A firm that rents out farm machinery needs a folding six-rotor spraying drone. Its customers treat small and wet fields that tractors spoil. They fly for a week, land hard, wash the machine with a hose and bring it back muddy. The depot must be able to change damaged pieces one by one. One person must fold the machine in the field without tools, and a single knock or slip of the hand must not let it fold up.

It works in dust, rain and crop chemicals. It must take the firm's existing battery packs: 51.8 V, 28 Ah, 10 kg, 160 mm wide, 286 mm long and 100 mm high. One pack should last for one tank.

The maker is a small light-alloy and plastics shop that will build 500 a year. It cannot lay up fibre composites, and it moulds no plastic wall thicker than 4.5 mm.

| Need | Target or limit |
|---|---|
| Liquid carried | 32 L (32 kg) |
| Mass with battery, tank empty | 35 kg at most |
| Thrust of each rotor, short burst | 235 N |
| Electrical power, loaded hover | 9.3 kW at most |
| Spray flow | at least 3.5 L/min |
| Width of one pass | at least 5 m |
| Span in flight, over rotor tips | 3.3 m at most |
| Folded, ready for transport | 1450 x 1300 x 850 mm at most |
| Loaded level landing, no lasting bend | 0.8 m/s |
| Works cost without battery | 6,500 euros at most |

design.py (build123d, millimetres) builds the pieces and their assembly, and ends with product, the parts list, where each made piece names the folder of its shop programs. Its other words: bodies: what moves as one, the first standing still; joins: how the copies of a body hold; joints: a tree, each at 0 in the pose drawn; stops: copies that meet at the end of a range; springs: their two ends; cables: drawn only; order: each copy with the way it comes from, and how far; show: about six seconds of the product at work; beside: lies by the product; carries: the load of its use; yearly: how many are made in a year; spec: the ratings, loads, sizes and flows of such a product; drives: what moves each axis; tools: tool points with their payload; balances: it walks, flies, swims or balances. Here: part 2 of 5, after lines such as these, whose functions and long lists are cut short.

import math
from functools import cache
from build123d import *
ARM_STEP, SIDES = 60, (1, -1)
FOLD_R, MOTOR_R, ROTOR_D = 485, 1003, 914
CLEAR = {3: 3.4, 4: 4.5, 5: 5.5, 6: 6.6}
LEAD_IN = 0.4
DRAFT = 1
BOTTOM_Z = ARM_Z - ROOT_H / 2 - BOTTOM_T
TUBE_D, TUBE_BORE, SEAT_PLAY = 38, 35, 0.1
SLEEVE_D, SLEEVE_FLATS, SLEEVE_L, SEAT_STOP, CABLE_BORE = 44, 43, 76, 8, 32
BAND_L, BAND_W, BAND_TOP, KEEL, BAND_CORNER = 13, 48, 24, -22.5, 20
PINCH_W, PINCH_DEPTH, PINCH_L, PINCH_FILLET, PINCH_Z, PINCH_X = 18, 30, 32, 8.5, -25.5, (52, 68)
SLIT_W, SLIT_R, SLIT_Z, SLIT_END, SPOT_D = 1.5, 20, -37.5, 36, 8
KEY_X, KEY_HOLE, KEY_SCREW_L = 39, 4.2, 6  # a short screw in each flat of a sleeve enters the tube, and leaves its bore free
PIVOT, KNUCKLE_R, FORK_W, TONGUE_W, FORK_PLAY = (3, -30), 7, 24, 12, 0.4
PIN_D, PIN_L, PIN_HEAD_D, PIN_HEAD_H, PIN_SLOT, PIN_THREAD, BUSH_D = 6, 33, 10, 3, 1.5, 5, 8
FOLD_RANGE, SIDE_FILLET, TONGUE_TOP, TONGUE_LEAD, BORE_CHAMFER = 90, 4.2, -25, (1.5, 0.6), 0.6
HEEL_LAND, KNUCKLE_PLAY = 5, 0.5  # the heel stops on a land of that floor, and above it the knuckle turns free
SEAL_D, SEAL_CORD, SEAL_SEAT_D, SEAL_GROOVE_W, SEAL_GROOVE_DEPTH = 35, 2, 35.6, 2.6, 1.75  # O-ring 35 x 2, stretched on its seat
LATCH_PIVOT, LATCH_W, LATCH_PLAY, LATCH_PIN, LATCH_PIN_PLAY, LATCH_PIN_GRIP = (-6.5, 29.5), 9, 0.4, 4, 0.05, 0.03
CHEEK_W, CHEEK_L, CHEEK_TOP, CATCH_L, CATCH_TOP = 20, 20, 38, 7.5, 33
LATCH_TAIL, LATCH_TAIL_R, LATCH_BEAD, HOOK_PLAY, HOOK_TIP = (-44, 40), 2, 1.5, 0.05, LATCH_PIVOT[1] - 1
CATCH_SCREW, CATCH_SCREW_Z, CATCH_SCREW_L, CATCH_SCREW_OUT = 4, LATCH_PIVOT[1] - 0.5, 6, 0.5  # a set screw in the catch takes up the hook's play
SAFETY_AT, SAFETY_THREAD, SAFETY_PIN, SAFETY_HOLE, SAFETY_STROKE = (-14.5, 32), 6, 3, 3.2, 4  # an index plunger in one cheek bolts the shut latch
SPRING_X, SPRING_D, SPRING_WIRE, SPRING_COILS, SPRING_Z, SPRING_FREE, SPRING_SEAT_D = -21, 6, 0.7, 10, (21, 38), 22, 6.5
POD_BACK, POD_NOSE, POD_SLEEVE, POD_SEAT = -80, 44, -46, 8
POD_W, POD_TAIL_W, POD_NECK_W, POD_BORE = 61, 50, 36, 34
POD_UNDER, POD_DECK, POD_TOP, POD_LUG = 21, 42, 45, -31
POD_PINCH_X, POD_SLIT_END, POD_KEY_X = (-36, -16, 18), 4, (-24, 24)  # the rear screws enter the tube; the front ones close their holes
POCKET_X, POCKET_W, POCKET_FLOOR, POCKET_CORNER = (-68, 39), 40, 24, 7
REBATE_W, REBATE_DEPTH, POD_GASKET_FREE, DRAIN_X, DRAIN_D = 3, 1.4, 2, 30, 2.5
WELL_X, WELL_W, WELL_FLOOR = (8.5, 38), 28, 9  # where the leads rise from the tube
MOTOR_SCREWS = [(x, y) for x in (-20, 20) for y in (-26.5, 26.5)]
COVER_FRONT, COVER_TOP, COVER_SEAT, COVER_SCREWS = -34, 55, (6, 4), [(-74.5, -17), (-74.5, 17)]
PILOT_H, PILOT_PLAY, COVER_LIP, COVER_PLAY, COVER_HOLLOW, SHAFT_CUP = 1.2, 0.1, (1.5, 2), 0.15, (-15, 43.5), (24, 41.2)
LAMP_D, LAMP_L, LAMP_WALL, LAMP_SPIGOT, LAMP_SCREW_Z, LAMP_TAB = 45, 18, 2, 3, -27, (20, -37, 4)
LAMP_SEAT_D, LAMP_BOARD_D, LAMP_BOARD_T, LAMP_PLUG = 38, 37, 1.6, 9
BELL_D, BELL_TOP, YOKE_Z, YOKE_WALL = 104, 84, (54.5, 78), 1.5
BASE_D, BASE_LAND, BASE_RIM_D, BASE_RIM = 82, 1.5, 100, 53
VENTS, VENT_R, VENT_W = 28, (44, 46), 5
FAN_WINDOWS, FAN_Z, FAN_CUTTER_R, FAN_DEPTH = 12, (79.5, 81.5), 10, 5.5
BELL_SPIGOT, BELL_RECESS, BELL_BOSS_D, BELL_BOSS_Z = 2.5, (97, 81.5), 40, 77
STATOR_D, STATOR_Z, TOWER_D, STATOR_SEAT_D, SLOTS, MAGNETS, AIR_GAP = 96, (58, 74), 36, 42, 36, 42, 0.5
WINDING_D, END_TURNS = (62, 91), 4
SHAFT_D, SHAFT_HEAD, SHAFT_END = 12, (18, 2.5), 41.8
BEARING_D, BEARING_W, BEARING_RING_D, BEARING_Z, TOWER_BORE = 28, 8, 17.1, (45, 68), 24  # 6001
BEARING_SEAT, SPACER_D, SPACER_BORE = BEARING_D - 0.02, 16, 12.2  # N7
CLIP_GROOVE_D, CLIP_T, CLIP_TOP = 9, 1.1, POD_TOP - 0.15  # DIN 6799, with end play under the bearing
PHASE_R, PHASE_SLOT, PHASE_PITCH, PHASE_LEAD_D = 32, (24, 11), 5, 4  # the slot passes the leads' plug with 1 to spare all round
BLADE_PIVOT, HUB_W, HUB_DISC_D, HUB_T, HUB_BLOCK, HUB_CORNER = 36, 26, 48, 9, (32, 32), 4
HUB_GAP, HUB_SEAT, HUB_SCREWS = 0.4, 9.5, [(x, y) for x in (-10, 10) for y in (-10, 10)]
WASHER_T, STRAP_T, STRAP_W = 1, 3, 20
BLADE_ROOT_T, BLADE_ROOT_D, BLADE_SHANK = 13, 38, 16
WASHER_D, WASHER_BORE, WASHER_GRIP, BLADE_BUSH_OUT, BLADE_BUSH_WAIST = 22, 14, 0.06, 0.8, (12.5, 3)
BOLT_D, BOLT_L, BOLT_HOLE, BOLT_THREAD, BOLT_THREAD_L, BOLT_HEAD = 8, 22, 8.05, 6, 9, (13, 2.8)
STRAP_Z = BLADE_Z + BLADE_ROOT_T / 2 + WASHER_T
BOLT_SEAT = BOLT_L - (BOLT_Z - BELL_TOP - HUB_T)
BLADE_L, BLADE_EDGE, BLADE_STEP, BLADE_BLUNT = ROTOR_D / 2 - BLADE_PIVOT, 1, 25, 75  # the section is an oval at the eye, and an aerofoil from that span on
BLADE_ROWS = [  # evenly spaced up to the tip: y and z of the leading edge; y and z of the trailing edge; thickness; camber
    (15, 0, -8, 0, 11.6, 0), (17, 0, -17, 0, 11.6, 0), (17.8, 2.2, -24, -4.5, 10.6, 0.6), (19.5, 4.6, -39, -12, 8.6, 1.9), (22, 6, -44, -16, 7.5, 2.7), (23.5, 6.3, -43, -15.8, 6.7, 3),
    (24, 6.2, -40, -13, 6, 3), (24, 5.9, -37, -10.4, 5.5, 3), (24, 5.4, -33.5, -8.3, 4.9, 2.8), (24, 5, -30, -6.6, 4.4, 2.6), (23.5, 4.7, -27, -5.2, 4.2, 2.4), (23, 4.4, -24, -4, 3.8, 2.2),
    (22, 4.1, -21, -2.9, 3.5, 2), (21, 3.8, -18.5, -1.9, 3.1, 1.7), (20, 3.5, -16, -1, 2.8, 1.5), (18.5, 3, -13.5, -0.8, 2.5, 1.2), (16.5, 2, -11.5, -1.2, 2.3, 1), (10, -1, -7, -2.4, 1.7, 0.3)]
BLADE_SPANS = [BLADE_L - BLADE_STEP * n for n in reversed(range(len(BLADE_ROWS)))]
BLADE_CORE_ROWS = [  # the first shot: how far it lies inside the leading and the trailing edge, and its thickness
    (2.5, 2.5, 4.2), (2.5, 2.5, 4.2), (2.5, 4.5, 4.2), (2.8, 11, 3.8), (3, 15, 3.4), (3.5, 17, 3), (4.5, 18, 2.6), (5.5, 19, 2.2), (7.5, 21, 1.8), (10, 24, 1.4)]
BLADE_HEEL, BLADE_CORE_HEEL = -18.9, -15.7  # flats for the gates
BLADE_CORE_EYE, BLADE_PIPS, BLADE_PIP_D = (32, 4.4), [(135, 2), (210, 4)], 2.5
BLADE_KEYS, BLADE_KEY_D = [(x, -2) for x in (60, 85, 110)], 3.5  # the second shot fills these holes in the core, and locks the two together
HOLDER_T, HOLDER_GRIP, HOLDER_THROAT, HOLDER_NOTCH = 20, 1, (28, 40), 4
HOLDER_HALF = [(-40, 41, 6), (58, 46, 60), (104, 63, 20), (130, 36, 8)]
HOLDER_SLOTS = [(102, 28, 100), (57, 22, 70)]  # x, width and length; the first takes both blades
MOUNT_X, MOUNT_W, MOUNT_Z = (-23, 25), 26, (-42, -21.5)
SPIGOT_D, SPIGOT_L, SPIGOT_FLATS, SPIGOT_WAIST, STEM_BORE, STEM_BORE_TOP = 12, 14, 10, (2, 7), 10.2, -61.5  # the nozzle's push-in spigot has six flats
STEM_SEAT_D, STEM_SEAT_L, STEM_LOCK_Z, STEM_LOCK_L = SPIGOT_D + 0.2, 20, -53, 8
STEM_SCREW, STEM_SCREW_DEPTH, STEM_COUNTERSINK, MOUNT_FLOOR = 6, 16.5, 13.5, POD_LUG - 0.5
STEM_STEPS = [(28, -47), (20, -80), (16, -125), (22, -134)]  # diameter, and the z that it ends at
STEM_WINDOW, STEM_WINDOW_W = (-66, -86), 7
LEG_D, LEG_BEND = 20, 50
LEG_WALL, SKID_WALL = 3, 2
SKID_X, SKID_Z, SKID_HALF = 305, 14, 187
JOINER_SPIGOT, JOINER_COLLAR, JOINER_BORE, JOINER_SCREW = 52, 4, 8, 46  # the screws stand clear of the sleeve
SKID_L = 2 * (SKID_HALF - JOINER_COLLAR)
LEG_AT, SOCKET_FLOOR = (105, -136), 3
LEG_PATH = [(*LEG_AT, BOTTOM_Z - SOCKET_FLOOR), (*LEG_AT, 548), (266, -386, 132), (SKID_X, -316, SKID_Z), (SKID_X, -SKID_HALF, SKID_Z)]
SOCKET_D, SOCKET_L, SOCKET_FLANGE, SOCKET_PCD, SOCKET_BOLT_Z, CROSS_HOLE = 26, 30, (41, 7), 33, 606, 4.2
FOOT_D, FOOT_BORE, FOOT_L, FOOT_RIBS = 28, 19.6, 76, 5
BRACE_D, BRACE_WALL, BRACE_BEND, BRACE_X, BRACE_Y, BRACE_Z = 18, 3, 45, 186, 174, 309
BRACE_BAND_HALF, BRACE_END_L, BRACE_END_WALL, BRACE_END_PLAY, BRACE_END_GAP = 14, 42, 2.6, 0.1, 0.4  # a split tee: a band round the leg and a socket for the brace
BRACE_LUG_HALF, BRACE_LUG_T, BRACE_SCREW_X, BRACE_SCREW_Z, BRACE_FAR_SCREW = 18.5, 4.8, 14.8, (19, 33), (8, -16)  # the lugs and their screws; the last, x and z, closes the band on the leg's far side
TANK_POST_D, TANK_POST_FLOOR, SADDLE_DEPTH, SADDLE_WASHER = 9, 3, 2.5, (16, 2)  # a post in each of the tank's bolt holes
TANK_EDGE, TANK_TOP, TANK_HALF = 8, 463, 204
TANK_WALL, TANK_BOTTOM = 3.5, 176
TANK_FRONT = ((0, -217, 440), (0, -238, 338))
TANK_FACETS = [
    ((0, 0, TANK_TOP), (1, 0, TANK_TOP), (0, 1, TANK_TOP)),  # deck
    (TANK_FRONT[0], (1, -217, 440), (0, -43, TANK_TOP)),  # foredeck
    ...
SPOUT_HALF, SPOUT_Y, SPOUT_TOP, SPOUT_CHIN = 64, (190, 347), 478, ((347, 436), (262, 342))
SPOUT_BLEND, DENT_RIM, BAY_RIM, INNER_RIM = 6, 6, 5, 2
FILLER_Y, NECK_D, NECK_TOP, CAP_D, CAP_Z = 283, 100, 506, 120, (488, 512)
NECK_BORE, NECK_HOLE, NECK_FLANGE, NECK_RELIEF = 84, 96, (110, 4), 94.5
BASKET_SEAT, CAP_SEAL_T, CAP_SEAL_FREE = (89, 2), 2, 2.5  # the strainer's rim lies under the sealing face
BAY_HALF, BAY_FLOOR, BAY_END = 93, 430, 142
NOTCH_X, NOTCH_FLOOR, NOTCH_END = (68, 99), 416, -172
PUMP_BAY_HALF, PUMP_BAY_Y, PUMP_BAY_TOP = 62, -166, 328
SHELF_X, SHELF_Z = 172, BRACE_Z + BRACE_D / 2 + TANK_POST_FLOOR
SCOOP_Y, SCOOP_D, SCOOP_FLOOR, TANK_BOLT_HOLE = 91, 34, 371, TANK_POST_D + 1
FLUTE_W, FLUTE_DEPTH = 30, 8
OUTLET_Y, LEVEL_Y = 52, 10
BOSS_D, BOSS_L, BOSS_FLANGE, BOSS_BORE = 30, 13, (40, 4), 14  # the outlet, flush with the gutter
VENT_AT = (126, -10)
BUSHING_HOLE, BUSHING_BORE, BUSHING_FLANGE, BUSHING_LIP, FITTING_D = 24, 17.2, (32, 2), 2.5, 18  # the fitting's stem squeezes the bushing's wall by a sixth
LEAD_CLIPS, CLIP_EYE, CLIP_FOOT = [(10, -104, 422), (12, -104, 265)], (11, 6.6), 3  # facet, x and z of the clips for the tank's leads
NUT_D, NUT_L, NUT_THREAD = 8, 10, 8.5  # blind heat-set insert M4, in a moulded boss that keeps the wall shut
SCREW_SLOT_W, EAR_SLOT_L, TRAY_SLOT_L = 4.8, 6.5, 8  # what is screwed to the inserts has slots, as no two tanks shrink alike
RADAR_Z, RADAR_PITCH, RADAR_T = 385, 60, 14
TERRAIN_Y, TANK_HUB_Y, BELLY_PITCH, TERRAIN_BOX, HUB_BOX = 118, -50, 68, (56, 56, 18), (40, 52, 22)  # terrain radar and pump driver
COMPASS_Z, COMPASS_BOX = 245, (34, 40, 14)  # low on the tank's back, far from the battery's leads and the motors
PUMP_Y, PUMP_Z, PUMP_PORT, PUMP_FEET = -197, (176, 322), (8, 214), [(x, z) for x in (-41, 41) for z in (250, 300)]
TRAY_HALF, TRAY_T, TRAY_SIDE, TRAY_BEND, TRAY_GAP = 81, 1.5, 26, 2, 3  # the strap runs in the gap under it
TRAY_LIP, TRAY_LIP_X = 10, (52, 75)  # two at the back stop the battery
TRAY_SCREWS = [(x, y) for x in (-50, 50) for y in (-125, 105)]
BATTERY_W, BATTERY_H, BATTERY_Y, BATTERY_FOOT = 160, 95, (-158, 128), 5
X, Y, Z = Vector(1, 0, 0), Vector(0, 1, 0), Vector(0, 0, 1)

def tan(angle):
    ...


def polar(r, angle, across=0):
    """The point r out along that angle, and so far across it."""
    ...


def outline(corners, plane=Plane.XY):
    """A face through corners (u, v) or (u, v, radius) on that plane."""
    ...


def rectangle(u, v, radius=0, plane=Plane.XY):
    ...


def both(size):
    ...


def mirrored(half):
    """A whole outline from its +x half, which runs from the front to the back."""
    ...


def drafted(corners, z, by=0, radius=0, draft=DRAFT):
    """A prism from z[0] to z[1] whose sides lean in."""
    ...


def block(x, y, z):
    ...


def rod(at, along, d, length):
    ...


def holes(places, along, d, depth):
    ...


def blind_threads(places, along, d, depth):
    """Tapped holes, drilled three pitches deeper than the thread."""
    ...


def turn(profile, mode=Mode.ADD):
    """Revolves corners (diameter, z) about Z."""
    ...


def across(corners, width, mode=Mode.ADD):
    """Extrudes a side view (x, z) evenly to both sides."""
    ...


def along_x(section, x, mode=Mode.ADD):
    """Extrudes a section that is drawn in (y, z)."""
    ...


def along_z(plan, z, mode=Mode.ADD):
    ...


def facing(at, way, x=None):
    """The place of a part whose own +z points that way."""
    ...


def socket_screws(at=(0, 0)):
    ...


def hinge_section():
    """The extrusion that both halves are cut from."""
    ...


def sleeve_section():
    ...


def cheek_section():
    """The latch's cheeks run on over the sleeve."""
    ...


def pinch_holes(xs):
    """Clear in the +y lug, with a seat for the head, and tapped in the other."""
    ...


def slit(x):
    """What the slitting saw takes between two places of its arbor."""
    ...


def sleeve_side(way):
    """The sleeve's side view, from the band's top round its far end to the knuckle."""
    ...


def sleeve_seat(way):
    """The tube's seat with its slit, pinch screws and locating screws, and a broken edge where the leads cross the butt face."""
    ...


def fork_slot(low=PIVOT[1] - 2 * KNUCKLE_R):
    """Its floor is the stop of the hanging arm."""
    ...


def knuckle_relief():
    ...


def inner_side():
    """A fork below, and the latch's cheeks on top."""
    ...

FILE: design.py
def make_inner_hinge():
    nose, floor = PIVOT[0] + KNUCKLE_R, PIVOT[0] - KNUCKLE_R
    with BuildPart() as hinge:
        along_x(hinge_section(), (-BAND_L, nose))
        along_x(sleeve_section(), (-SLEEVE_L, -BAND_L))
        along_x(cheek_section(), (-CHEEK_L, -BAND_L))
        across(inner_side(), BAND_W + 2, Mode.INTERSECT)
        sleeve_seat(-1)
        along_x(fork_slot(), (floor, 0), Mode.SUBTRACT)
        along_x(knuckle_relief(), (floor - KNUCKLE_PLAY, floor), Mode.SUBTRACT)
        add(block((0, nose), both(TONGUE_W + FORK_PLAY), (2 * PIVOT[1], 0)), mode=Mode.SUBTRACT)
        add(block((-CHEEK_L, 0), both(LATCH_W + LATCH_PLAY), (BAND_TOP, CHEEK_TOP)), mode=Mode.SUBTRACT)
        holes([(PIVOT[0], FORK_W, PIVOT[1])], -Y, PIN_D, 2 * FORK_W)
        holes([(LATCH_PIVOT[0], CHEEK_W, LATCH_PIVOT[1])], -Y, LATCH_PIN - LATCH_PIN_GRIP, 2 * CHEEK_W)
        holes([(SAFETY_AT[0], 0, SAFETY_AT[1])], Y, SAFETY_THREAD, CHEEK_W)
        holes([(SPRING_X, 0, SPRING_Z[0])], Z, SPRING_SEAT_D, 5)
        with BuildSketch(Plane.YZ):
            Circle(SEAL_SEAT_D / 2 + SEAL_GROOVE_W)
            Circle(SEAL_SEAT_D / 2, mode=Mode.SUBTRACT)
        extrude(amount=-SEAL_GROOVE_DEPTH, mode=Mode.SUBTRACT)
    return hinge.part


def outer_side():
    """A tongue with a square heel below, and the latch's catch on top."""
    back, low = PIVOT[0] - KNUCKLE_R, PIVOT[1] - KNUCKLE_R
    crest = PIVOT[1] + KNUCKLE_R * tan(22.5)
    tongue = [(BAND_L, KEEL, SIDE_FILLET), (BAND_L, low), (back, low, KNUCKLE_R), (back, crest, KNUCKLE_R), (0, crest - back)]
    return sleeve_side(1) + tongue + [(0, CATCH_TOP, 2), (CATCH_L, CATCH_TOP, 1.5), (CATCH_L, BAND_TOP)]


def tongue_plan():
    """Seen from below, with a lead-in on each flank."""
    back, half = PIVOT[0] - KNUCKLE_R, TONGUE_W / 2
    side = [(back, half - TONGUE_LEAD[1]), (back + TONGUE_LEAD[0], half), (SLEEVE_L, half)]
    return outline(side + [(x, -y) for x, y in reversed(side)])


def make_outer_hinge():
    back, low = PIVOT[0] - KNUCKLE_R, PIVOT[1] - KNUCKLE_R
    with BuildPart() as hinge:
        along_x(hinge_section(), (0, BAND_L))
        along_x(sleeve_section(), (BAND_L, SLEEVE_L))
        add(block((back, 0), both(TONGUE_W), (low, TONGUE_TOP)))
        across(outer_side(), BAND_W + 2, Mode.INTERSECT)
        sleeve_seat(1)
        along_z(rectangle((back, BAND_L + SIDE_FILLET + 1), both(2 * FORK_W)) - tongue_plan(), (low, KEEL), Mode.SUBTRACT)
        holes([(PIVOT[0], FORK_W, PIVOT[1])], -Y, BUSH_D, 2 * FORK_W)
        holes([(0, 0, CATCH_SCREW_Z)], X, CATCH_SCREW, CATCH_L)
    return hinge.part


def pin_profile():
    shoulder, tip = -FORK_W + 1, -PIN_L
    return [(0, tip), (PIN_THREAD - 1.2, tip), (PIN_THREAD, tip + 0.6), (PIN_THREAD, shoulder), (PIN_D - 0.6, shoulder), (PIN_D - 0.03, shoulder + LEAD_IN),
            (PIN_D - 0.03, 0), (PIN_HEAD_D, 0), (PIN_HEAD_D, PIN_HEAD_H - LEAD_IN), (PIN_HEAD_D - 2 * LEAD_IN, PIN_HEAD_H), (0, PIN_HEAD_H)]


def make_fold_pin():
    """Hardened and tempered to 35 HRC; its shank is ground."""
    with BuildPart() as pin:
        turn(pin_profile())
        add(block((-PIN_HEAD_D, PIN_HEAD_D), both(PIN_SLOT), (PIN_HEAD_H - PIN_SLOT, PIN_HEAD_H)), mode=Mode.SUBTRACT)
    return pin.part


def bush_profile():
    """The bore closes by 0.03 when it is pressed in."""
    d, bore = BUSH_D + 0.04, PIN_D + 0.05
    return [(bore, TONGUE_W), (d - 0.6, TONGUE_W), (d, TONGUE_W - 0.6), (d, 0), (bore, 0)]


def make_fold_bush():
    with BuildPart() as bush:
        turn(bush_profile())
    return bush.part


def latch_side():
    """A rocker: a thumb tail with a bead, a lobe for the safety pin, a toe that stops it, and a hook with a ramp outside.
    The hook's face is square, with no taper to push it open. It snaps shut when the arm is lifted onto its butt face, and the safety pin drops in only when it is home."""
    (px, pz), (tx, tz), r = LATCH_PIVOT, LATCH_TAIL, LATCH_TAIL_R
    face, bridge, belly, lobe, top = CATCH_L + CATCH_SCREW_OUT + HOOK_PLAY, CATCH_TOP + 0.5, SPRING_Z[1] - 3, SAFETY_AT[0] - SAFETY_PIN, tz + r
    under = [(tx - r, tz - r, r), (-30, tz - r, 8), (-25.5, belly, 3), (lobe, belly, 1.6), (lobe, pz, 3), (px - 3, pz - 4.5, 3), (px + 4.5, BAND_TOP)]
    hook = [(-1, bridge, 1.6), (face, bridge, 1.6), (face, HOOK_TIP), (face + 1.2, HOOK_TIP), (face + 7, bridge + 1, 1), (face + 3, tz, 4)]
    return under + hook + [(px, top, 10), (tx + 7, top, 4), (tx + 4, top + LATCH_BEAD, r), (tx - r, top + LATCH_BEAD, r)]


def latch_range():
    """Until the tail meets the sleeve."""
    dx, dz = LATCH_PIVOT[0] - LATCH_TAIL[0], LATCH_TAIL[1] - LATCH_PIVOT[1]
    return round(math.degrees(math.atan2(dz, dx) + math.asin((LATCH_PIVOT[1] - SLEEVE_D / 2 - LATCH_TAIL_R) / math.hypot(dx, dz))), 1)


def make_latch():
    with BuildPart() as latch:
        across(latch_side(), LATCH_W)
        holes([(LATCH_PIVOT[0], LATCH_W, LATCH_PIVOT[1])], -Y, LATCH_PIN + LATCH_PIN_PLAY, 2 * LATCH_W)
        holes([(SAFETY_AT[0], LATCH_W, SAFETY_AT[1])], -Y, SAFETY_HOLE, 2 * LATCH_W)
        holes([(SPRING_X, 0, SPRING_Z[1])], -Z, SPRING_SEAT_D, 5)
    return latch.part


@cache
def make_ring(d, bore, length):
    with BuildPart() as ring:
        turn([(bore, 0), (d, 0), (d, length), (bore, length)])
    return ring.part


def make_latch_spring():
    return make_ring(SPRING_D, SPRING_D - 2 * SPRING_WIRE, SPRING_Z[1] - SPRING_Z[0])


def make_arm_tube():
    """Both pairs of holes are drilled in one setting, so that they stand the motor upright."""
    start, end, r = SEAT_STOP, MOTOR_R + POD_SEAT - FOLD_R, (TUBE_D - SEAT_PLAY) / 2
    with BuildPart() as tube:
        revolve(outline([(start, TUBE_BORE / 2), (end, TUBE_BORE / 2), (end, r - LEAD_IN), (end - LEAD_IN, r), (start + LEAD_IN, r), (start, r - LEAD_IN)]), Axis.X)
        holes([(x, TUBE_D, 0) for x in (KEY_X, MOTOR_R + POD_KEY_X[0] - FOLD_R)], -Y, KEY_HOLE, 2 * TUBE_D)
    return tube.part


# ---------------------------------------------------------------- pod

def pod_section():
    """The extrusion: the controller's box on a sleeve with a pinch lug."""
    with BuildSketch() as section:
        Circle(SLEEVE_D / 2)
        Rectangle(SLEEVE_FLATS, SLEEVE_D + 1, mode=Mode.INTERSECT)
        add(rectangle(both(POD_W), (POD_UNDER, POD_DECK)))
        add(rectangle(both(POD_NECK_W), (0, POD_UNDER)))
        add(rectangle(both(PINCH_W), (POD_LUG, 0)))
        Circle(POD_BORE / 2, mode=Mode.SUBTRACT)
    return section.sketch


def pod_plan():
    half = [(POD_BACK, POD_TAIL_W / 2, 5), (-42, POD_TAIL_W / 2, 10), (-30, POD_W / 2, 10), (POD_NOSE, POD_W / 2, 8)]
    return outline(half + [(x, -y, r) for x, y, r in reversed(half)])


def pocket_corners(grow=0):
    x, y = (POCKET_X[0] - grow, POCKET_X[1] + grow), both(POCKET_W + 2 * grow)
    return [(x[i], y[j], POCKET_CORNER + grow) for i, j in ((0, 0), (1, 0), (1, 1), (0, 1))]


def pod_pocket(grow=0):
    return outline(pocket_corners(grow))


def pod_well():
    return rectangle(WELL_X, both(WELL_W), POCKET_CORNER)


def make_pod():
    with BuildPart() as pod:
        along_x(pod_section(), (POD_BACK, POD_NOSE))
        along_z(pod_plan(), (POD_LUG, POD_DECK), Mode.INTERSECT)
        add(block((POD_BACK, POD_SLEEVE), both(POD_W), (POD_LUG, POD_UNDER)), mode=Mode.SUBTRACT)
        along_z(pod_pocket(), (POCKET_FLOOR, POD_DECK), Mode.SUBTRACT)
        along_z(pod_pocket(REBATE_W), (POD_DECK - REBATE_DEPTH, POD_DECK), Mode.SUBTRACT)
        along_z(pod_well(), (WELL_FLOOR, POCKET_FLOOR), Mode.SUBTRACT)
        holes([(POD_SEAT, 0, 0)], -X, TUBE_D, POD_SEAT - POD_SLEEVE)
        add(Solid.make_cone(TUBE_D / 2 + LEAD_IN, TUBE_D / 2, LEAD_IN, Plane((POD_SLEEVE, 0, 0), z_dir=X)), mode=Mode.SUBTRACT)
        holes([(POD_NOSE, 0, 0)], -X, LAMP_SEAT_D, LAMP_SPIGOT + LAMP_BOARD_T)
        slit((POD_SLEEVE - SLIT_R, POD_SLIT_END))
        pinch_holes(POD_PINCH_X)
        holes([(x, POD_W, 0) for x in POD_KEY_X], -Y, 4, 2 * POD_W)
        holes([(DRAIN_X, 0, POD_LUG)], Z, DRAIN_D, -POD_LUG)
        holes([(*p, POD_UNDER) for p in MOTOR_SCREWS], Z, CLEAR[4], POD_DECK)
        blind_threads([(*p, POD_DECK) for p in COVER_SCREWS], -Z, 3, 8)
        blind_threads([(POD_NOSE, 0, LAMP_SCREW_Z)], -X, 3, 8)
    return pod.part


def make_pod_gasket():  # closed-cell silicone foam
    with BuildPart() as gasket:
        along_z(pod_pocket(REBATE_W) - pod_pocket(), (0, POD_GASKET_FREE))
    return gasket.part


def cover_tail():
    """What stands up behind the motor."""
    return (pod_plan() & rectangle((POD_BACK, COVER_FRONT), both(POD_W))) - Face(Wire.make_circle(BELL_D / 2 + 1))


def cover_hollow():
    return rectangle((POCKET_X[0] + COVER_LIP[0], COVER_HOLLOW[0]), both(POCKET_W - 2 * COVER_LIP[0]), POCKET_CORNER)


def phase_slot(grow=0):
    length, width = [size + 2 * grow for size in PHASE_SLOT]
    return rectangle((PHASE_R - width / 2, PHASE_R + width / 2), both(length), width / 2)


def make_pod_cover():
    """Shuts the whole pocket on its gasket. A lip locates it, a recess centres the motor, and a blind cup takes the shaft's end."""
    with BuildPart() as cover:
        along_z(pod_plan(), (POD_DECK, POD_TOP + PILOT_H))
        along_z(cover_tail(), (POD_TOP + PILOT_H, COVER_TOP))
        along_z(pod_pocket(-COVER_PLAY), (POD_DECK - COVER_LIP[1], POD_DECK))
        along_z(cover_hollow(), (POD_UNDER, COVER_HOLLOW[1]), Mode.SUBTRACT)
        holes([(0, 0, POD_TOP)], Z, BASE_D + PILOT_PLAY, PILOT_H)
        holes([(0, 0, SHAFT_CUP[1])], Z, SHAFT_CUP[0], COVER_TOP)
        along_z(phase_slot(), (POD_UNDER, POD_TOP), Mode.SUBTRACT)
        holes(MOTOR_SCREWS, Z, CLEAR[4], COVER_TOP)
        holes(COVER_SCREWS, Z, CLEAR[3], COVER_TOP)
        holes([(*p, COVER_TOP) for p in COVER_SCREWS], -Z, *COVER_SEAT)
    return cover.part


@cache
def lamp_form(wall=0):
    """The lens about z, from the pod's end face outward; with a wall, the room inside it."""
    spigot, brim = LAMP_SEAT_D - 0.3, LAMP_TAB[2]
    with BuildPart() as form:
        if wall:
            turn([(0, -LAMP_SPIGOT), (spigot - 2.8, -LAMP_SPIGOT), (spigot - 3.2, 8, 2), (28, 10.5, 2), (25, LAMP_L - 2 - wall, 3), (15, LAMP_L - wall, 6), (0, LAMP_L - wall)])
            turn([(spigot, 0), (LAMP_D - 2 * wall, 0), (LAMP_D - 2 * wall - 0.4, 7), (spigot + 0.4, 7)])
        else:
            turn([(0, -LAMP_SPIGOT), (spigot - 0.2, -LAMP_SPIGOT), (spigot, 0), (LAMP_D, 0), (LAMP_D - 0.5, 10, 3), (33, 12.5, 1), (29, LAMP_L - 1.5, 4), (16, LAMP_L, 8), (0, LAMP_L)])
            add(drafted([(LAMP_TAB[1], -LAMP_TAB[0] / 2), (-15, -LAMP_TAB[0] / 2), (-15, LAMP_TAB[0] / 2), (LAMP_TAB[1], LAMP_TAB[0] / 2)], (0, brim), radius=4))
    return form.part


def make_lamp_lens():  # translucent, in its colour
    with BuildPart() as lens:
        add(lamp_form())
        add(lamp_form(LAMP_WALL), mode=Mode.SUBTRACT)
        holes([(LAMP_SCREW_Z, 0, 0)], Z, CLEAR[3], LAMP_L)
    return lens.part


def make_lamp_board():
    with BuildPart() as board:
        add(rod((0, 0, 0), Z, LAMP_BOARD_D, LAMP_BOARD_T))
    return board.part


# ---------------------------------------------------------------- motor

def base_profile():
    top, seat = BEARING_Z[1] + BEARING_W, TOWER_D - 0.06
    outside = [(BASE_D - 2 * LEAD_IN, POD_TOP), (BASE_D, POD_TOP + LEAD_IN), (BASE_D, POD_TOP + BASE_LAND), (BASE_RIM_D, BASE_RIM - 1), (BASE_RIM_D, BASE_RIM)]
    tower = [(STATOR_SEAT_D, BASE_RIM), (STATOR_SEAT_D, STATOR_Z[0]), (seat, STATOR_Z[0]), (seat, top - LEAD_IN), (seat - 2 * LEAD_IN, top)]
    bore = [(BEARING_SEAT + 2 * LEAD_IN, top), (BEARING_SEAT, top - LEAD_IN), (BEARING_SEAT, BEARING_Z[1]), (TOWER_BORE, BEARING_Z[1]), (TOWER_BORE, POD_TOP + BEARING_W),
            (BEARING_SEAT, POD_TOP + BEARING_W), (BEARING_SEAT, POD_TOP + LEAD_IN), (BEARING_SEAT + 2 * LEAD_IN, POD_TOP)]
    return outside + tower + bore


def make_motor_base():
    with BuildPart() as base:
        turn(base_profile())
        with BuildSketch(Plane.XY.offset(POD_TOP)):
            with PolarLocations(sum(VENT_R) / 2, VENTS):
                SlotCenterToCenter(VENT_R[1] - VENT_R[0], VENT_W)
        extrude(amount=BASE_RIM - POD_TOP, mode=Mode.SUBTRACT)
        holes([(*p, POD_TOP) for p in MOTOR_SCREWS], Z, 4, BASE_RIM)
        along_z(phase_slot(), (POD_TOP, BASE_RIM), Mode.SUBTRACT)
    return base.part


def bell_profile():
    spigot, foot, nose = BELL_D - 2 * YOKE_WALL - 0.05, YOKE_Z[1] - BELL_SPIGOT, BEARING_Z[1] + BEARING_W
    return [(SHAFT_D, BELL_TOP), (BELL_D - 2, BELL_TOP), (BELL_D, BELL_TOP - 1), (BELL_D, YOKE_Z[1]), (spigot, YOKE_Z[1]), (spigot, foot + LEAD_IN), (spigot - 2 * LEAD_IN, foot), (BELL_RECESS[0], foot),
            BELL_RECESS, (BELL_BOSS_D, BELL_RECESS[1]), (BELL_BOSS_D, BELL_BOSS_Z), (BEARING_RING_D - 1, BELL_BOSS_Z), (BEARING_RING_D - 1, nose), (SHAFT_D, nose)]


def fan_cutters():
    return [polar(BELL_D / 2 - FAN_DEPTH + FAN_CUTTER_R, 360 / FAN_WINDOWS * k) for k in range(FAN_WINDOWS)]

def make_bell():
    with BuildPart() as bell:
        turn(bell_profile())
        holes([(*p, FAN_Z[0]) for p in fan_cutters()], Z, 2 * FAN_CUTTER_R, FAN_Z[1] - FAN_Z[0])
        holes([(*p, BELL_TOP) for p in HUB_SCREWS], -Z, 4, BELL_TOP - BELL_BOSS_Z)
        holes(blade_pivots(BELL_TOP), -Z, CLEAR[BOLT_THREAD], BELL_TOP - BELL_RECESS[1])  # room for the blade bolts' tips
    return bell.part


def make_yoke():
    return make_ring(BELL_D, BELL_D - 2 * YOKE_WALL, YOKE_Z[1] - YOKE_Z[0])


def make_bearing_spacer():
    return make_ring(SPACER_D, SPACER_BORE, BEARING_Z[1] - BEARING_Z[0] - BEARING_W)


def shaft_profile():
    """Pressed into the bell, a slip fit in the bearings, with the clip's groove under them."""
    journal, tight, groove, shoulder = SHAFT_D - 0.01, SHAFT_D + 0.04, CLIP_TOP - CLIP_T - 0.05, BEARING_Z[1] + BEARING_W
    return [(0, SHAFT_END), (journal - 2 * LEAD_IN, SHAFT_END), (journal, SHAFT_END + LEAD_IN), (journal, groove), (CLIP_GROOVE_D, groove), (CLIP_GROOVE_D, CLIP_TOP), (journal, CLIP_TOP),
            (journal, shoulder), (tight, shoulder + 0.2), (tight, BELL_TOP), (SHAFT_HEAD[0] - 0.05, BELL_TOP), (SHAFT_HEAD[0] - 0.05, BELL_TOP + SHAFT_HEAD[1] - LEAD_IN),
            (SHAFT_HEAD[0] - 0.05 - 2 * LEAD_IN, BELL_TOP + SHAFT_HEAD[1]), (0, BELL_TOP + SHAFT_HEAD[1])]


def make_motor_shaft():
    with BuildPart() as shaft:
        turn(shaft_profile())
    return shaft.part


@cache
def make_stator_core():
    with BuildPart() as core:
        with BuildSketch(Plane.XY.offset(STATOR_Z[0])):
            Circle(STATOR_D / 2)
            Circle(TOWER_D / 2, mode=Mode.SUBTRACT)
            with PolarLocations(0, SLOTS):
                Polygon((33, -1.2), (46, -2.4), (STATOR_D / 2 + 1, -0.2), (STATOR_D / 2 + 1, 0.2), (46, 2.4), (33, 1.2), align=None, mode=Mode.SUBTRACT)
            with PolarLocations(26, 6):
                Circle(4.5, mode=Mode.SUBTRACT)
        extrude(amount=STATOR_Z[1] - STATOR_Z[0])
    return core.part


def make_winding():
    with BuildPart() as winding:
        revolve(rectangle([d / 2 for d in WINDING_D], (STATOR_Z[0] - END_TURNS, STATOR_Z[1] + END_TURNS), 1.5, Plane.XZ), Axis.Z)
        add(make_stator_core(), mode=Mode.SUBTRACT)
    return winding.part


def make_magnet_ring():
    with BuildPart() as ring:
        turn([(d, z) for d, z in ((STATOR_D + 2 * AIR_GAP, STATOR_Z[0]), (BELL_D - 2 * YOKE_WALL - 0.1, STATOR_Z[0]), (BELL_D - 2 * YOKE_WALL - 0.1, STATOR_Z[1]), (STATOR_D + 2 * AIR_GAP, STATOR_Z[1]))])
        with Locations((0, 0, sum(STATOR_Z) / 2)), PolarLocations(STATOR_D / 2 + AIR_GAP, MAGNETS):
            Box(2.6, 1, STATOR_Z[1] - STATOR_Z[0], mode=Mode.SUBTRACT)
    return ring.part


# ---------------------------------------------------------------- rotor

def hub_plan():
    with BuildSketch() as plan:
        SlotCenterToCenter(2 * BLADE_PIVOT, HUB_W)
        Circle(HUB_DISC_D / 2)
        fillet([v for v in plan.vertices() if abs(math.hypot(v.X, v.Y) - HUB_DISC_D / 2) < 1e-4], 6)
    return plan.sketch


def hub_block():
    return rectangle(both(HUB_BLOCK[0]), both(HUB_BLOCK[1]), HUB_CORNER)


def blade_pivots(z=0):
    return [(side * BLADE_PIVOT, 0, z) for side in (1, -1)]


def make_hub():
    """z = 0 lies on the bell; the block in the middle stops the blades and stays just under the strap."""
    top = STRAP_Z - BELL_TOP - HUB_GAP
    with BuildPart() as hub:
        along_z(hub_plan(), (0, HUB_T))
        along_z(hub_block(), (HUB_T, top))
        holes([(0, 0, 0)], Z, SHAFT_HEAD[0], top)
        holes(HUB_SCREWS, Z, CLEAR[4], top)
        holes([(*p, HUB_SEAT) for p in HUB_SCREWS], Z, SPOT_D, top)
        holes(blade_pivots(), Z, BOLT_THREAD, HUB_T)
        holes(blade_pivots(HUB_T - BOLT_SEAT), Z, BOLT_D, BOLT_SEAT)
    return hub.part


def blade_range():
    """Until the shank meets a corner of the hub's block."""
    dx, dy = BLADE_PIVOT - HUB_BLOCK[0] / 2 + HUB_CORNER, HUB_BLOCK[1] / 2 - HUB_CORNER
    return 180 - math.degrees(math.atan2(dy, dx) + math.asin((HUB_CORNER + BLADE_ROOT_D / 2) / math.hypot(dx, dy)))


def strap_plan():
    with BuildSketch() as plan:
        SlotCenterToCenter(2 * BLADE_PIVOT, STRAP_W)
    return plan.sketch


def make_hub_strap():
    """Ties the heads of the two blade bolts together; its holes are reamed, so that it takes half of the blades' pull."""
    with BuildPart() as strap:
        along_z(strap_plan(), (0, STRAP_T))
        holes(blade_pivots(), Z, BOLT_HOLE, STRAP_T)
    return strap.part


def aerofoil(span, row, side):
    """Points from the leading to the trailing edge: on top (side 1) or below (-1)."""
    y0, z0, y1, z1, thickness, camber = row
    points, blunt = [], min(max((BLADE_BLUNT - span) / (2 * BLADE_STEP), 0), 1)
    for t in (0, 0.04, 0.13, 0.3, 0.5, 0.72, 0.9, 1):
        full = (1 - blunt) * 2.6 * math.sqrt(t) * (1 - t) + blunt * (4 * t * (1 - t)) ** 0.4
        points.append(Vector(span, y0 + (y1 - y0) * t, z0 + (z1 - z0) * t + 4 * camber * t * (1 - t) + side * (BLADE_EDGE + (thickness - BLADE_EDGE) * full) / 2))
    return points


def chord_spline(points):
    return Edge.make_spline(points, parameters=[0, 0.1, 0.2, 0.36, 0.53, 0.72, 0.88, 1])


def vane(rows):
    sections = []
    for span, row in zip(BLADE_SPANS, rows):
        top, under = aerofoil(span, row, 1), aerofoil(span, row, -1)
        sections.append(Wire([chord_spline(top), Edge.make_line(top[-1], under[-1]), chord_spline(under), Edge.make_line(under[0], top[0])]))
    return Solid.make_loft(sections)


@cache
def blade_vane():
    return vane(BLADE_ROWS)


@cache
def core_vane():
    """It lies along the blade's camber line."""
    rows = []
    for (y0, z0, y1, z1, _, camber), (lead, trail, thickness) in zip(BLADE_ROWS, BLADE_CORE_ROWS):
        start, end = lead / (y0 - y1), 1 - trail / (y0 - y1)
        edges = [v for t in (start, end) for v in (y0 + (y1 - y0) * t, z0 + (z1 - z0) * t + 4 * camber * t * (1 - t))]
        rows.append((*edges, thickness, camber * (end - start) ** 2))
    return vane(rows)


def blade_eye(d, thickness, heel):
    """With its shank, drafted both ways from the parting; its heel has a flat, on which the gate is cut off flush."""
    with BuildPart() as eye:
        with BuildSketch():
            add(rectangle((-d / 2, BLADE_SHANK + d / 2), both(d), d / 2))
        extrude(amount=thickness / 2, both=True, taper=2)
        split(bisect_by=Plane.YZ.offset(heel))
    return eye.part


def blade_bush_profile():
    """The blade's core grips its waist; each end stands out and holds a friction washer."""
    d, end, (waist, width) = WASHER_BORE + WASHER_GRIP, BLADE_ROOT_T / 2 + BLADE_BUSH_OUT, BLADE_BUSH_WAIST
    half = [(BOLT_HOLE, end), (d, end), (d, width / 2), (waist, width / 2)]
    return half + [(d, -z) for d, z in reversed(half)]


@cache
def make_blade_bush():
    with BuildPart() as bush:
        turn(blade_bush_profile())
    return bush.part


@cache
def blade_form():
    """Solid throughout: the root carries the blade's whole pull."""
    with BuildPart() as blade:
        add(blade_vane())
        add(blade_eye(BLADE_ROOT_D, BLADE_ROOT_T, BLADE_HEEL))
    return blade.part


@cache
def keyed_vane():
    with BuildPart() as keyed:
        add(core_vane())
        holes([(*at, -BLADE_ROOT_D) for at in BLADE_KEYS], Z, BLADE_KEY_D, 2 * BLADE_ROOT_D)
    return keyed.part


def core_eye():
    return blade_eye(*BLADE_CORE_EYE, BLADE_CORE_HEEL)


@cache
def core_form():
    """Its pips reach the blade's skin, and centre it in the second mould."""
    with BuildPart() as core:
        add(keyed_vane())
        add(core_eye())
        add([rod((*at, -BLADE_ROOT_D), Z, BLADE_PIP_D, 2 * BLADE_ROOT_D) & blade_vane() for at in BLADE_PIPS])
    return core.part


def blade_bore():
    (_, end), *outside, _ = blade_bush_profile()
    turn([(0, end), *outside, (0, -end)], Mode.SUBTRACT)


@cache
def make_blade_core_ccw():  # the thick half of the blade is moulded in two shots, so that it is solid and has no voids
    with BuildPart() as core:
        add(core_form())
        blade_bore()
    return core.part


def make_blade_core_cw():
    with BuildPart() as core:
        add(mirror(make_blade_core_ccw(), Plane.XZ, mode=Mode.PRIVATE))
    return core.part


@cache
def make_blade_ccw():
    with BuildPart() as blade:
        add(blade_form())
        add([keyed_vane(), core_eye()], mode=Mode.SUBTRACT)
        holes([(*at, -BLADE_ROOT_D) for at in BLADE_PIPS], Z, BLADE_PIP_D, 2 * BLADE_ROOT_D)
        blade_bore()
    return blade.part


def make_blade_cw():
    with BuildPart() as blade:
        add(mirror(make_blade_ccw(), Plane.XZ, mode=Mode.PRIVATE))
    return blade.part


def holder_plan():
    """Jaws that spring over the tube, a slot for both folded blades, and a lightening slot."""
    (throat, mouth), foot, end = HOLDER_THROAT, HOLDER_HALF[0][0], HOLDER_HALF[-1][0]
    half = [(0, throat / 2), (foot / 2, throat / 2, 4), (foot, mouth / 2, 2), *HOLDER_HALF, (end, HOLDER_NOTCH)]
    with BuildSketch() as plan:
        add(outline(half + [(end - HOLDER_NOTCH, 0, 1)] + [(x, -y, *r) for x, y, *r in reversed(half)]))
        Circle((TUBE_D - HOLDER_GRIP) / 2, mode=Mode.SUBTRACT)
        for x, width, length in HOLDER_SLOTS:
            with Locations((x, 0)):
                SlotOverall(length, width, rotation=90, mode=Mode.SUBTRACT)
    return plan.sketch


def make_blade_holder():
    """Stiff EVA foam; it ties the folded blades to their tube for transport."""
    with BuildPart() as holder:
        along_z(holder_plan(), (0, HOLDER_T))
    return holder.part


# ---------------------------------------------------------------- nozzles

def mount_section():
    """A channel that straddles the pod's pinch lug."""
    gap = PINCH_W / 2 + 0.1
    return outline(mirrored([(MOUNT_W / 2, MOUNT_Z[0], 2), (MOUNT_W / 2, MOUNT_Z[1], 0.5), (gap, MOUNT_Z[1], 0.5), (gap, MOUNT_FLOOR, 0.4)]))


def make_nozzle_mount():
    with BuildPart() as mount:
        along_x(mount_section(), MOUNT_X)
        holes([(x, MOUNT_W, PINCH_Z) for x in POD_PINCH_X[1:]], -Y, CLEAR[4], 2 * MOUNT_W)
        with Locations((0, 0, MOUNT_FLOOR)):
            CounterSinkHole(CLEAR[STEM_SCREW] / 2, STEM_COUNTERSINK / 2, MOUNT_FLOOR - MOUNT_Z[0], 90)
    return mount.part


def stem_profile():
    steps = []
    for (d, z), start in zip(STEM_STEPS, [MOUNT_Z[0]] + [z for _, z in STEM_STEPS]):
        steps += [(d, start), (d, z)]
    return [(0, MOUNT_Z[0])] + steps + [(0, STEM_STEPS[-1][1])]


def foot_screw_z():
    return STEM_STEPS[-1][1] + sum(SPIGOT_WAIST) / 2


def make_nozzle_stem():
    """Its screw clamps it with the window toward the body; the hose enters there, and is pushed into the nozzle's collet below the foot before the nozzle goes in."""
    foot = STEM_STEPS[-1][1]
    with BuildPart() as stem:
        turn(stem_profile())
        blind_threads([(0, 0, MOUNT_Z[0])], -Z, STEM_SCREW, STEM_SCREW_DEPTH)
        holes([(0, 0, foot)], Z, STEM_SEAT_D, STEM_SEAT_L)
        holes([(0, 0, foot)], Z, STEM_BORE, STEM_BORE_TOP - foot)
        holes([(0, MOUNT_W, foot_screw_z())], -Y, 4, 2 * MOUNT_W)
        holes([(0, 0, STEM_LOCK_Z)], X, 4, MOUNT_W)
        with BuildSketch(Plane.YZ):
            with Locations((0, sum(STEM_WINDOW) / 2)):
                SlotCenterToCenter(STEM_WINDOW[0] - STEM_WINDOW[1], STEM_WINDOW_W, rotation=90)
        extrude(amount=-20, mode=Mode.SUBTRACT)
    return stem.part


# ---------------------------------------------------------------- landing gear

def bent_tube(path, bend, d, wall):
    with BuildLine() as line:
        FilletPolyline(*path, radius=bend)
    with BuildSketch(Plane(path[0], z_dir=Vector(path[1]) - Vector(path[0]))) as section:
        Circle(d / 2)
        Circle(d / 2 - wall, mode=Mode.SUBTRACT)
    sweep(section.sketch, line.wire())


def brace_joint():
    """Where the brace's end meets the front leg's axis, square to it, and the way from there to the brace's bend."""
    knee, corner = Vector(LEG_PATH[1]), Vector(BRACE_X, -BRACE_Y, BRACE_Z)
    down = (Vector(LEG_PATH[2]) - knee).normalized()
    at = knee + down * (corner - knee).dot(down)
    return at, (corner - at).normalized(), down


@cache
def make_leg_a():
    """Front on the +x side, rear on the other."""
    with BuildPart() as leg:
        bent_tube(LEG_PATH, LEG_BEND, LEG_D, LEG_WALL)
        holes([(LEG_AT[0] - LEG_D, LEG_AT[1], SOCKET_BOLT_Z)], X, CROSS_HOLE, 2 * LEG_D)
        holes([(SKID_X - LEG_D, skid_screws()[0], SKID_Z)], X, CROSS_HOLE, LEG_D)
    return leg.part


def make_leg_b():
    with BuildPart() as leg:
        add(mirror(make_leg_a(), Plane.XZ, mode=Mode.PRIVATE))
    return leg.part


def socket_profile():
    """z = 0 lies against the bottom plate."""
    seat = LEG_D + 0.15
    return [(14, 0), (SOCKET_FLANGE[0], 0), (SOCKET_FLANGE[0], -SOCKET_FLANGE[1]), (SOCKET_D, -SOCKET_FLANGE[1]), (SOCKET_D, -SOCKET_L + LEAD_IN), (SOCKET_D - 2 * LEAD_IN, -SOCKET_L),
            (seat + 2 * LEAD_IN, -SOCKET_L), (seat, -SOCKET_L + LEAD_IN), (seat, -SOCKET_FLOOR), (14, -SOCKET_FLOOR)]


def make_leg_socket():
    with BuildPart() as socket:
        turn(socket_profile())
        holes(socket_screws(), -Z, 4, SOCKET_FLANGE[1])
        holes([(-SOCKET_D, 0, SOCKET_BOLT_Z - BOTTOM_Z)], X, CROSS_HOLE, 2 * SOCKET_D)
    return socket.part


def joiner_half(wall):
    """From the collar to the end of the spigot for a tube of that wall."""
    spigot, collar = LEG_D - 2 * wall - 0.2, JOINER_COLLAR / 2
    end = collar + JOINER_SPIGOT
    return [(LEG_D, collar), (spigot, collar), (spigot, end - LEAD_IN), (spigot - 2 * LEAD_IN, end), (JOINER_BORE, end)]


def skid_screws():
    """Their y, from the front: each joiner has one in its leg and one in the skid."""
    middle = SKID_HALF - JOINER_COLLAR / 2
    return [-middle - JOINER_SCREW, JOINER_SCREW - middle, middle - JOINER_SCREW, middle + JOINER_SCREW]


def make_skid_joiner():
    """Under each sleeve: +z enters the leg, -z the skid, and +x faces inboard, where the screws enter. It is as strong in bending as the skid."""
    with BuildPart() as joiner:
        turn(joiner_half(LEG_WALL) + [(d, -z) for d, z in reversed(joiner_half(SKID_WALL))])
        holes([(LEG_D, 0, side * JOINER_SCREW) for side in SIDES], -X, 4, LEG_D)
    return joiner.part


def make_skid():
    """Joins two legs into a loop."""
    with BuildPart() as skid:
        add(make_ring(LEG_D, LEG_D - 2 * SKID_WALL, SKID_L))
        holes([(LEG_D, 0, y + SKID_HALF - JOINER_COLLAR) for y in skid_screws()[1:3]], -X, CROSS_HOLE, LEG_D)
    return skid.part


@cache
def foot_outside():
    step, ribs = FOOT_L / FOOT_RIBS, []
    for k in range(FOOT_RIBS):
        z = -FOOT_L / 2 + k * step
        ribs += [(FOOT_D - 3, z), (FOOT_D, z + 2), (FOOT_D, z + step - 2)]
    with BuildPart() as foot:
        turn([(0, -FOOT_L / 2)] + ribs + [(FOOT_D - 3, FOOT_L / 2), (0, FOOT_L / 2)])
    return foot.part


def make_skid_sleeve():
    with BuildPart() as sleeve:
        add(foot_outside())
        holes([(0, 0, -FOOT_L)], Z, FOOT_BORE, 2 * FOOT_L)
    return sleeve.part


def brace_path():
    at, way, _ = brace_joint()
    start = at + way * (LEG_D + BRACE_END_PLAY) / 2
    return [tuple(start), (BRACE_X, -BRACE_Y, BRACE_Z), (BRACE_X, BRACE_Y, BRACE_Z), (start.X, -start.Y, start.Z)]


def tank_bolts(z):
    return [(sx * BRACE_X, sy * SCOOP_Y, z) for sx in (1, -1) for sy in (-1, 1)]


def make_brace():
    with BuildPart() as brace:
        bent_tube(brace_path(), BRACE_BEND, BRACE_D, BRACE_WALL)
        holes(tank_bolts(BRACE_Z + BRACE_D)[:2], -Z, CLEAR[5], 2 * BRACE_D)
    return brace.part


@cache
def brace_end_shell():
    """Half a tee before it is bored, on the +y side of its split: x runs along the leg and z along the brace."""
    (band, socket), reach = [d + BRACE_END_PLAY + 2 * BRACE_END_WALL for d in (LEG_D, BRACE_D)], BRACE_END_L + LEG_D
    plan = mirrored([(BRACE_BAND_HALF, -LEG_D, 4), (BRACE_BAND_HALF, LEG_D / 2, 4), (BRACE_LUG_HALF, LEG_D / 2 + 4, 4), (BRACE_LUG_HALF, BRACE_END_L, 6)])
    with BuildPart() as shell:
        add(rod((-2 * LEG_D, 0, 0), X, band, 4 * LEG_D))
        add(rod((0, 0, 0), Z, socket, reach))
        add(block(both(4 * LEG_D), both(2 * BRACE_LUG_T), (-2 * LEG_D, reach)))
        fillet([edge for edge in shell.edges() if edge.center().Y > BRACE_LUG_T - 0.1 and 1 - 2 * LEG_D < edge.center().Z < reach - 1 and abs(edge.center().X) < 2 * LEG_D - 1], 1)
        extrude(outline(plan, Plane.XZ.offset(-BRACE_END_GAP / 2)), LEG_D, dir=Y, taper=2 * DRAFT, mode=Mode.INTERSECT)
    return shell.part


def brace_end_form():
    with BuildPart() as form:
        add(brace_end_shell())
        holes([(-LEG_D, 0, 0)], X, LEG_D + BRACE_END_PLAY, 2 * LEG_D)
        holes([(0, 0, 0)], Z, BRACE_D + BRACE_END_PLAY, BRACE_END_L)
    return form.part


def brace_screws(side=1):
    """On the lug that takes the heads, or on the tapped one (side -1)."""
    places = [(BRACE_SCREW_X, z) for z in BRACE_SCREW_Z] + [BRACE_FAR_SCREW]
    return [(side * x, BRACE_LUG_T, z) for x, z in places]


def make_brace_end():
    """Two of them are screwed together round leg and brace, and grip without glue; neither tube is drilled for them."""
    with BuildPart() as end:
        add(brace_end_form())
        holes(brace_screws(), -Y, CLEAR[3], BRACE_LUG_T)
        holes(brace_screws(-1), -Y, 3, BRACE_LUG_T)
    return end.part


def tank_post_profile():
    """z = 0 lies on the brace's crown."""
    top = SCOOP_FLOOR - SHELF_Z + TANK_POST_FLOOR
    return [(CLEAR[5], top), (TANK_POST_D - 2 * LEAD_IN, top), (TANK_POST_D, top - LEAD_IN), (TANK_POST_D, TANK_POST_FLOOR), (BRACE_D, TANK_POST_FLOOR), (BRACE_D, -SADDLE_DEPTH), (CLEAR[5], -SADDLE_DEPTH)]


def make_tank_post():
    """Its foot saddles the brace and gives the tank a flat seat; its tube reaches the washer, and takes the bolt's whole pull off the plastic."""
    with BuildPart() as post:
        turn(tank_post_profile())
        holes([(0, -BRACE_D, -BRACE_D / 2)], Y, BRACE_D, 2 * BRACE_D)
    return post.part


# ---------------------------------------------------------------- tank

def faceted(facets, inside, grow):
    """What lies behind these facets and their mirror images, with rounded edges, grown or shrunk evenly."""
    body = block(both(1400), both(1400), (-200, 1000))
    for corners in facets:
        a, b, c = map(Vector, corners)
        way = (b - a).cross(c - a).normalized()
        way *= math.copysign(1, way.dot(a - Vector(inside)))
        for side in (1, -1) if abs(way.X) > 1e-6 else (1,):
            out = Vector(side * way.X, way.Y, way.Z)
            body = body.split(Plane(Vector(side * a.X, a.Y, a.Z) - out * TANK_EDGE, z_dir=out), Keep.BOTTOM)
    return body.offset_3d([], TANK_EDGE + grow, kind=Kind.ARC)


def hollow(x, y, z, radius, grow):
    """A dent with rounded edges."""
    box = block(*[(low - grow, high + grow) for low, high in (x, y, z)])
    return box.fillet(radius + grow, box.edges())


def spout_facets():
    (y0, z0), (y1, z1), corner = *SPOUT_CHIN, 36
    upright = [((SPOUT_HALF, 0), (SPOUT_HALF, 1)), ((0, SPOUT_Y[0]), (1, SPOUT_Y[0])), ((0, SPOUT_Y[1]), (1, SPOUT_Y[1])), ((SPOUT_HALF, SPOUT_Y[1] - corner), (SPOUT_HALF - corner, SPOUT_Y[1]))]
    return [((*a, 0), (*b, 0), (*a, 1)) for a, b in upright] + [((0, 0, SPOUT_TOP), (1, 0, SPOUT_TOP), (0, 1, SPOUT_TOP)), ((0, y0, z0), (1, y0, z0), (0, y1, z1))]


def battery_dents(wall, far=600):
    """The battery's bay, and a notch at each of its front corners."""
    notches = [hollow(sorted(side * x for x in NOTCH_X), (-far, NOTCH_END), (NOTCH_FLOOR, far), 5, wall) for side in (1, -1)]
    return [hollow(both(2 * BAY_HALF), (-far, BAY_END), (BAY_FLOOR, far), 6, wall)] + notches


def belly_dents(wall, far=600):
    """The pump's bay, and a flute low on each side."""
    high, _, low = map(Vector, TANK_FACETS[6])
    flute = Plane((low.X, 0, low.Z), x_dir=Y, z_dir=(high.X - low.X, 0, high.Z - low.Z)) * hollow(both(FLUTE_W), (-far, FLUTE_DEPTH), (-60, 75), 6, wall)
    return [hollow(both(2 * PUMP_BAY_HALF), (-far, PUMP_BAY_Y), (0, PUMP_BAY_TOP), 6, wall), flute, flute.mirror(Plane.YZ)]


def flank_dents(wall, far=600):
    """On each side the brace's shelf, and two scoops for bolts."""
    side = [hollow((SHELF_X, far), both(far), (0, SHELF_Z), 4, wall)]
    side += [hollow((BRACE_X - SCOOP_D / 2, far), (y - SCOOP_D / 2, y + SCOOP_D / 2), (SCOOP_FLOOR, far), 7, wall) for y in (-SCOOP_Y, SCOOP_Y)]
    return side + [dent.mirror(Plane.YZ) for dent in side]


@cache
def tank_form(wall=0):
    """The tank's outside, or with a wall the room inside it."""
    with BuildPart() as form:
        add(faceted(TANK_FACETS, (0, 0, 330), -wall))
        add(faceted(spout_facets(), (0, FILLER_Y, 450), -wall))
        fillet(form.edges(Select.NEW), SPOUT_BLEND + wall)
        for dents, rim in ((battery_dents(wall), BAY_RIM), (belly_dents(wall), DENT_RIM), (flank_dents(wall), DENT_RIM)):
            add(dents, mode=Mode.SUBTRACT)
            fillet(form.edges(Select.NEW), INNER_RIM if wall else rim)
        holes(tank_bolts(0), Z, TANK_BOLT_HOLE + 2 * wall, TANK_TOP)
        if wall:
            fillet(form.edges(Select.NEW), 0.7 * INNER_RIM)
    return form.part


def radar_plane():
    top, low = map(Vector, TANK_FRONT)
    up = (top - low).normalized()
    return Plane(low + up * (RADAR_Z - low.Z) / up.Z, x_dir=X, z_dir=X.cross(up))


def clip_plane(facet, x, z):
    """On a rear facet of the -x half; its y points down along the leads."""
    a, b, c = [Vector(-corner[0], *corner[1:]) for corner in TANK_FACETS[facet]]
    out = (b - a).cross(c - a).normalized()
    out *= math.copysign(1, out.Y)
    return Plane((x, out.dot(a - Vector(x, 0, z)) / out.Y, z), x_dir=X - out * out.X, z_dir=out)


def compass_plane():
    """On the lower rear facet, with z pointing into the tank."""
    high, _, low = map(Vector, TANK_FACETS[13])
    up = (high - low).normalized()
    return Plane(low + up * (COMPASS_Z - low.Z) / up.Z, x_dir=X, z_dir=X.cross(up))


def tank_nuts():
    """The inserts for tray, radar, pump, terrain radar, tank hub, lead clips and compass: where each face lies, and the way out."""
    nuts = [(Vector(x, y, BAY_FLOOR), Z) for x, y in TRAY_SCREWS]
    nuts += [(radar_plane().from_local_coords((x, y)), radar_plane().z_dir) for x in both(RADAR_PITCH) for y in both(RADAR_PITCH)]
    nuts += [(Vector(x, PUMP_BAY_Y, z), -Y) for x, z in PUMP_FEET]
    nuts += [(Vector(0, y + step, TANK_BOTTOM), -Z) for y in (TERRAIN_Y, TANK_HUB_Y) for step in both(BELLY_PITCH)]
    nuts += [(clip_plane(*clip).origin, clip_plane(*clip).z_dir) for clip in LEAD_CLIPS]
    return nuts + [(compass_plane().from_local_coords((0, y)), -compass_plane().z_dir) for y in both(BELLY_PITCH)]


def screw_slots(places, length=EAR_SLOT_L):
    """Each points to the middle of the pattern, the way the tank shrinks."""
    middle = sum(map(Vector, places), Vector()) / len(places)
    with BuildSketch() as slots:
        for x, y in places:
            with Locations((x, y)):
                SlotOverall(length, SCREW_SLOT_W, rotation=math.degrees(math.atan2(y - middle.Y, x - middle.X)))
    return slots.sketch


def tank_ports():
    """The level switch and the two vents: the place, and the way out."""
    return [(Vector(0, LEVEL_Y, TANK_BOTTOM), -Z)] + [(Vector(side * VENT_AT[0], VENT_AT[1], TANK_TOP), Z) for side in (1, -1)]


@cache
def insert_seat(wall=0):
    """The room of an insert, or with a wall the skin that closes over it."""
    with BuildPart() as seat:
        turn([(0, 0), (NUT_D + 2 * wall, 0), (NUT_D + 2 * wall, -NUT_L - wall, wall), (0, -NUT_L - wall)])
    return seat.part


def insert_seats(wall=0):
    return [facing(at, way) * insert_seat(wall) for at, way in tank_nuts()]


@cache
def tank_room():
    with BuildPart() as room:
        add(tank_form(TANK_WALL))
        add(insert_seats(TANK_WALL), mode=Mode.SUBTRACT)
        fillet(room.edges(Select.NEW), INNER_RIM / 2)
    return room.part


def make_tank():
    with BuildPart() as tank:
        add(tank_form())
        add(tank_room(), mode=Mode.SUBTRACT)
        add(insert_seats(), mode=Mode.SUBTRACT)
        holes([(0, FILLER_Y, SPOUT_TOP)], -Z, NECK_HOLE, 2 * TANK_WALL)
        holes([(0, OUTLET_Y, TANK_BOTTOM)], Z, BOSS_D, 2 * TANK_WALL)
        add([rod(at + way, -way, BUSHING_HOLE, TANK_WALL + 3) for at, way in tank_ports()], mode=Mode.SUBTRACT)
    return tank.part


def neck_profile():
    spigot, (flange, high), chamfer = NECK_HOLE - 0.2, NECK_FLANGE, 2.5
    return [(NECK_D - 2 * chamfer, NECK_TOP), (NECK_D, NECK_TOP - chamfer), (NECK_D, CAP_Z[0]), (NECK_RELIEF, CAP_Z[0]), (NECK_RELIEF, SPOUT_TOP + high), (flange, SPOUT_TOP + high),
            (flange, SPOUT_TOP), (spigot, SPOUT_TOP), (spigot, SPOUT_TOP - TANK_WALL), (NECK_BORE, SPOUT_TOP - TANK_WALL),
            (NECK_BORE, NECK_TOP - BASKET_SEAT[1]), (BASKET_SEAT[0], NECK_TOP - BASKET_SEAT[1]), (BASKET_SEAT[0], NECK_TOP)]


def make_filler_neck():
    """Its flange is spin-welded to the spout."""
    with BuildPart() as neck:
        turn(neck_profile())
    return neck.part


def tray_slots():
    """Cooling slots in the floor."""
    with BuildSketch() as slots:
        with Locations((0, sum(BATTERY_Y) / 2)), GridLocations(48, 20, 2, 10):
            SlotOverall(36, 8)
    return slots.sketch


def tray_lips():
    return [sorted(side * x for x in TRAY_LIP_X) for side in (1, -1)]


def folded_strip(start, bends):
    """The section of a strip that leaves the tray toward -x; each bend, positive toward +y, is followed by a flat. start lies in the middle of the sheet."""
    radius, corners, heading, run = TRAY_BEND + TRAY_T / 2, [Vector(start)], 180, 0
    for angle, flat in bends:
        setback = radius * tan(abs(angle) / 2)
        corners.append(corners[-1] + polar(run + setback, heading))
        heading, run = heading - angle, setback + flat
    corners.append(corners[-1] + polar(run, heading))
    ways = [(b - a).normalized() for a, b in zip(corners, corners[1:])]
    mitres = [(a + b).cross(Z) / (1 + a.dot(b)) for a, b in zip(ways[:1] + ways, ways + ways[-1:])]
    turns = [0] + [math.copysign(1, angle) for angle, _ in bends] + [0]
    sides = [[(*tuple(p + m * side * TRAY_T / 2)[:2], abs(t) * (radius - t * side * TRAY_T / 2)) for p, m, t in zip(corners, mitres, turns)] for side in (1, -1)]
    return sides[0] + sides[1][::-1]
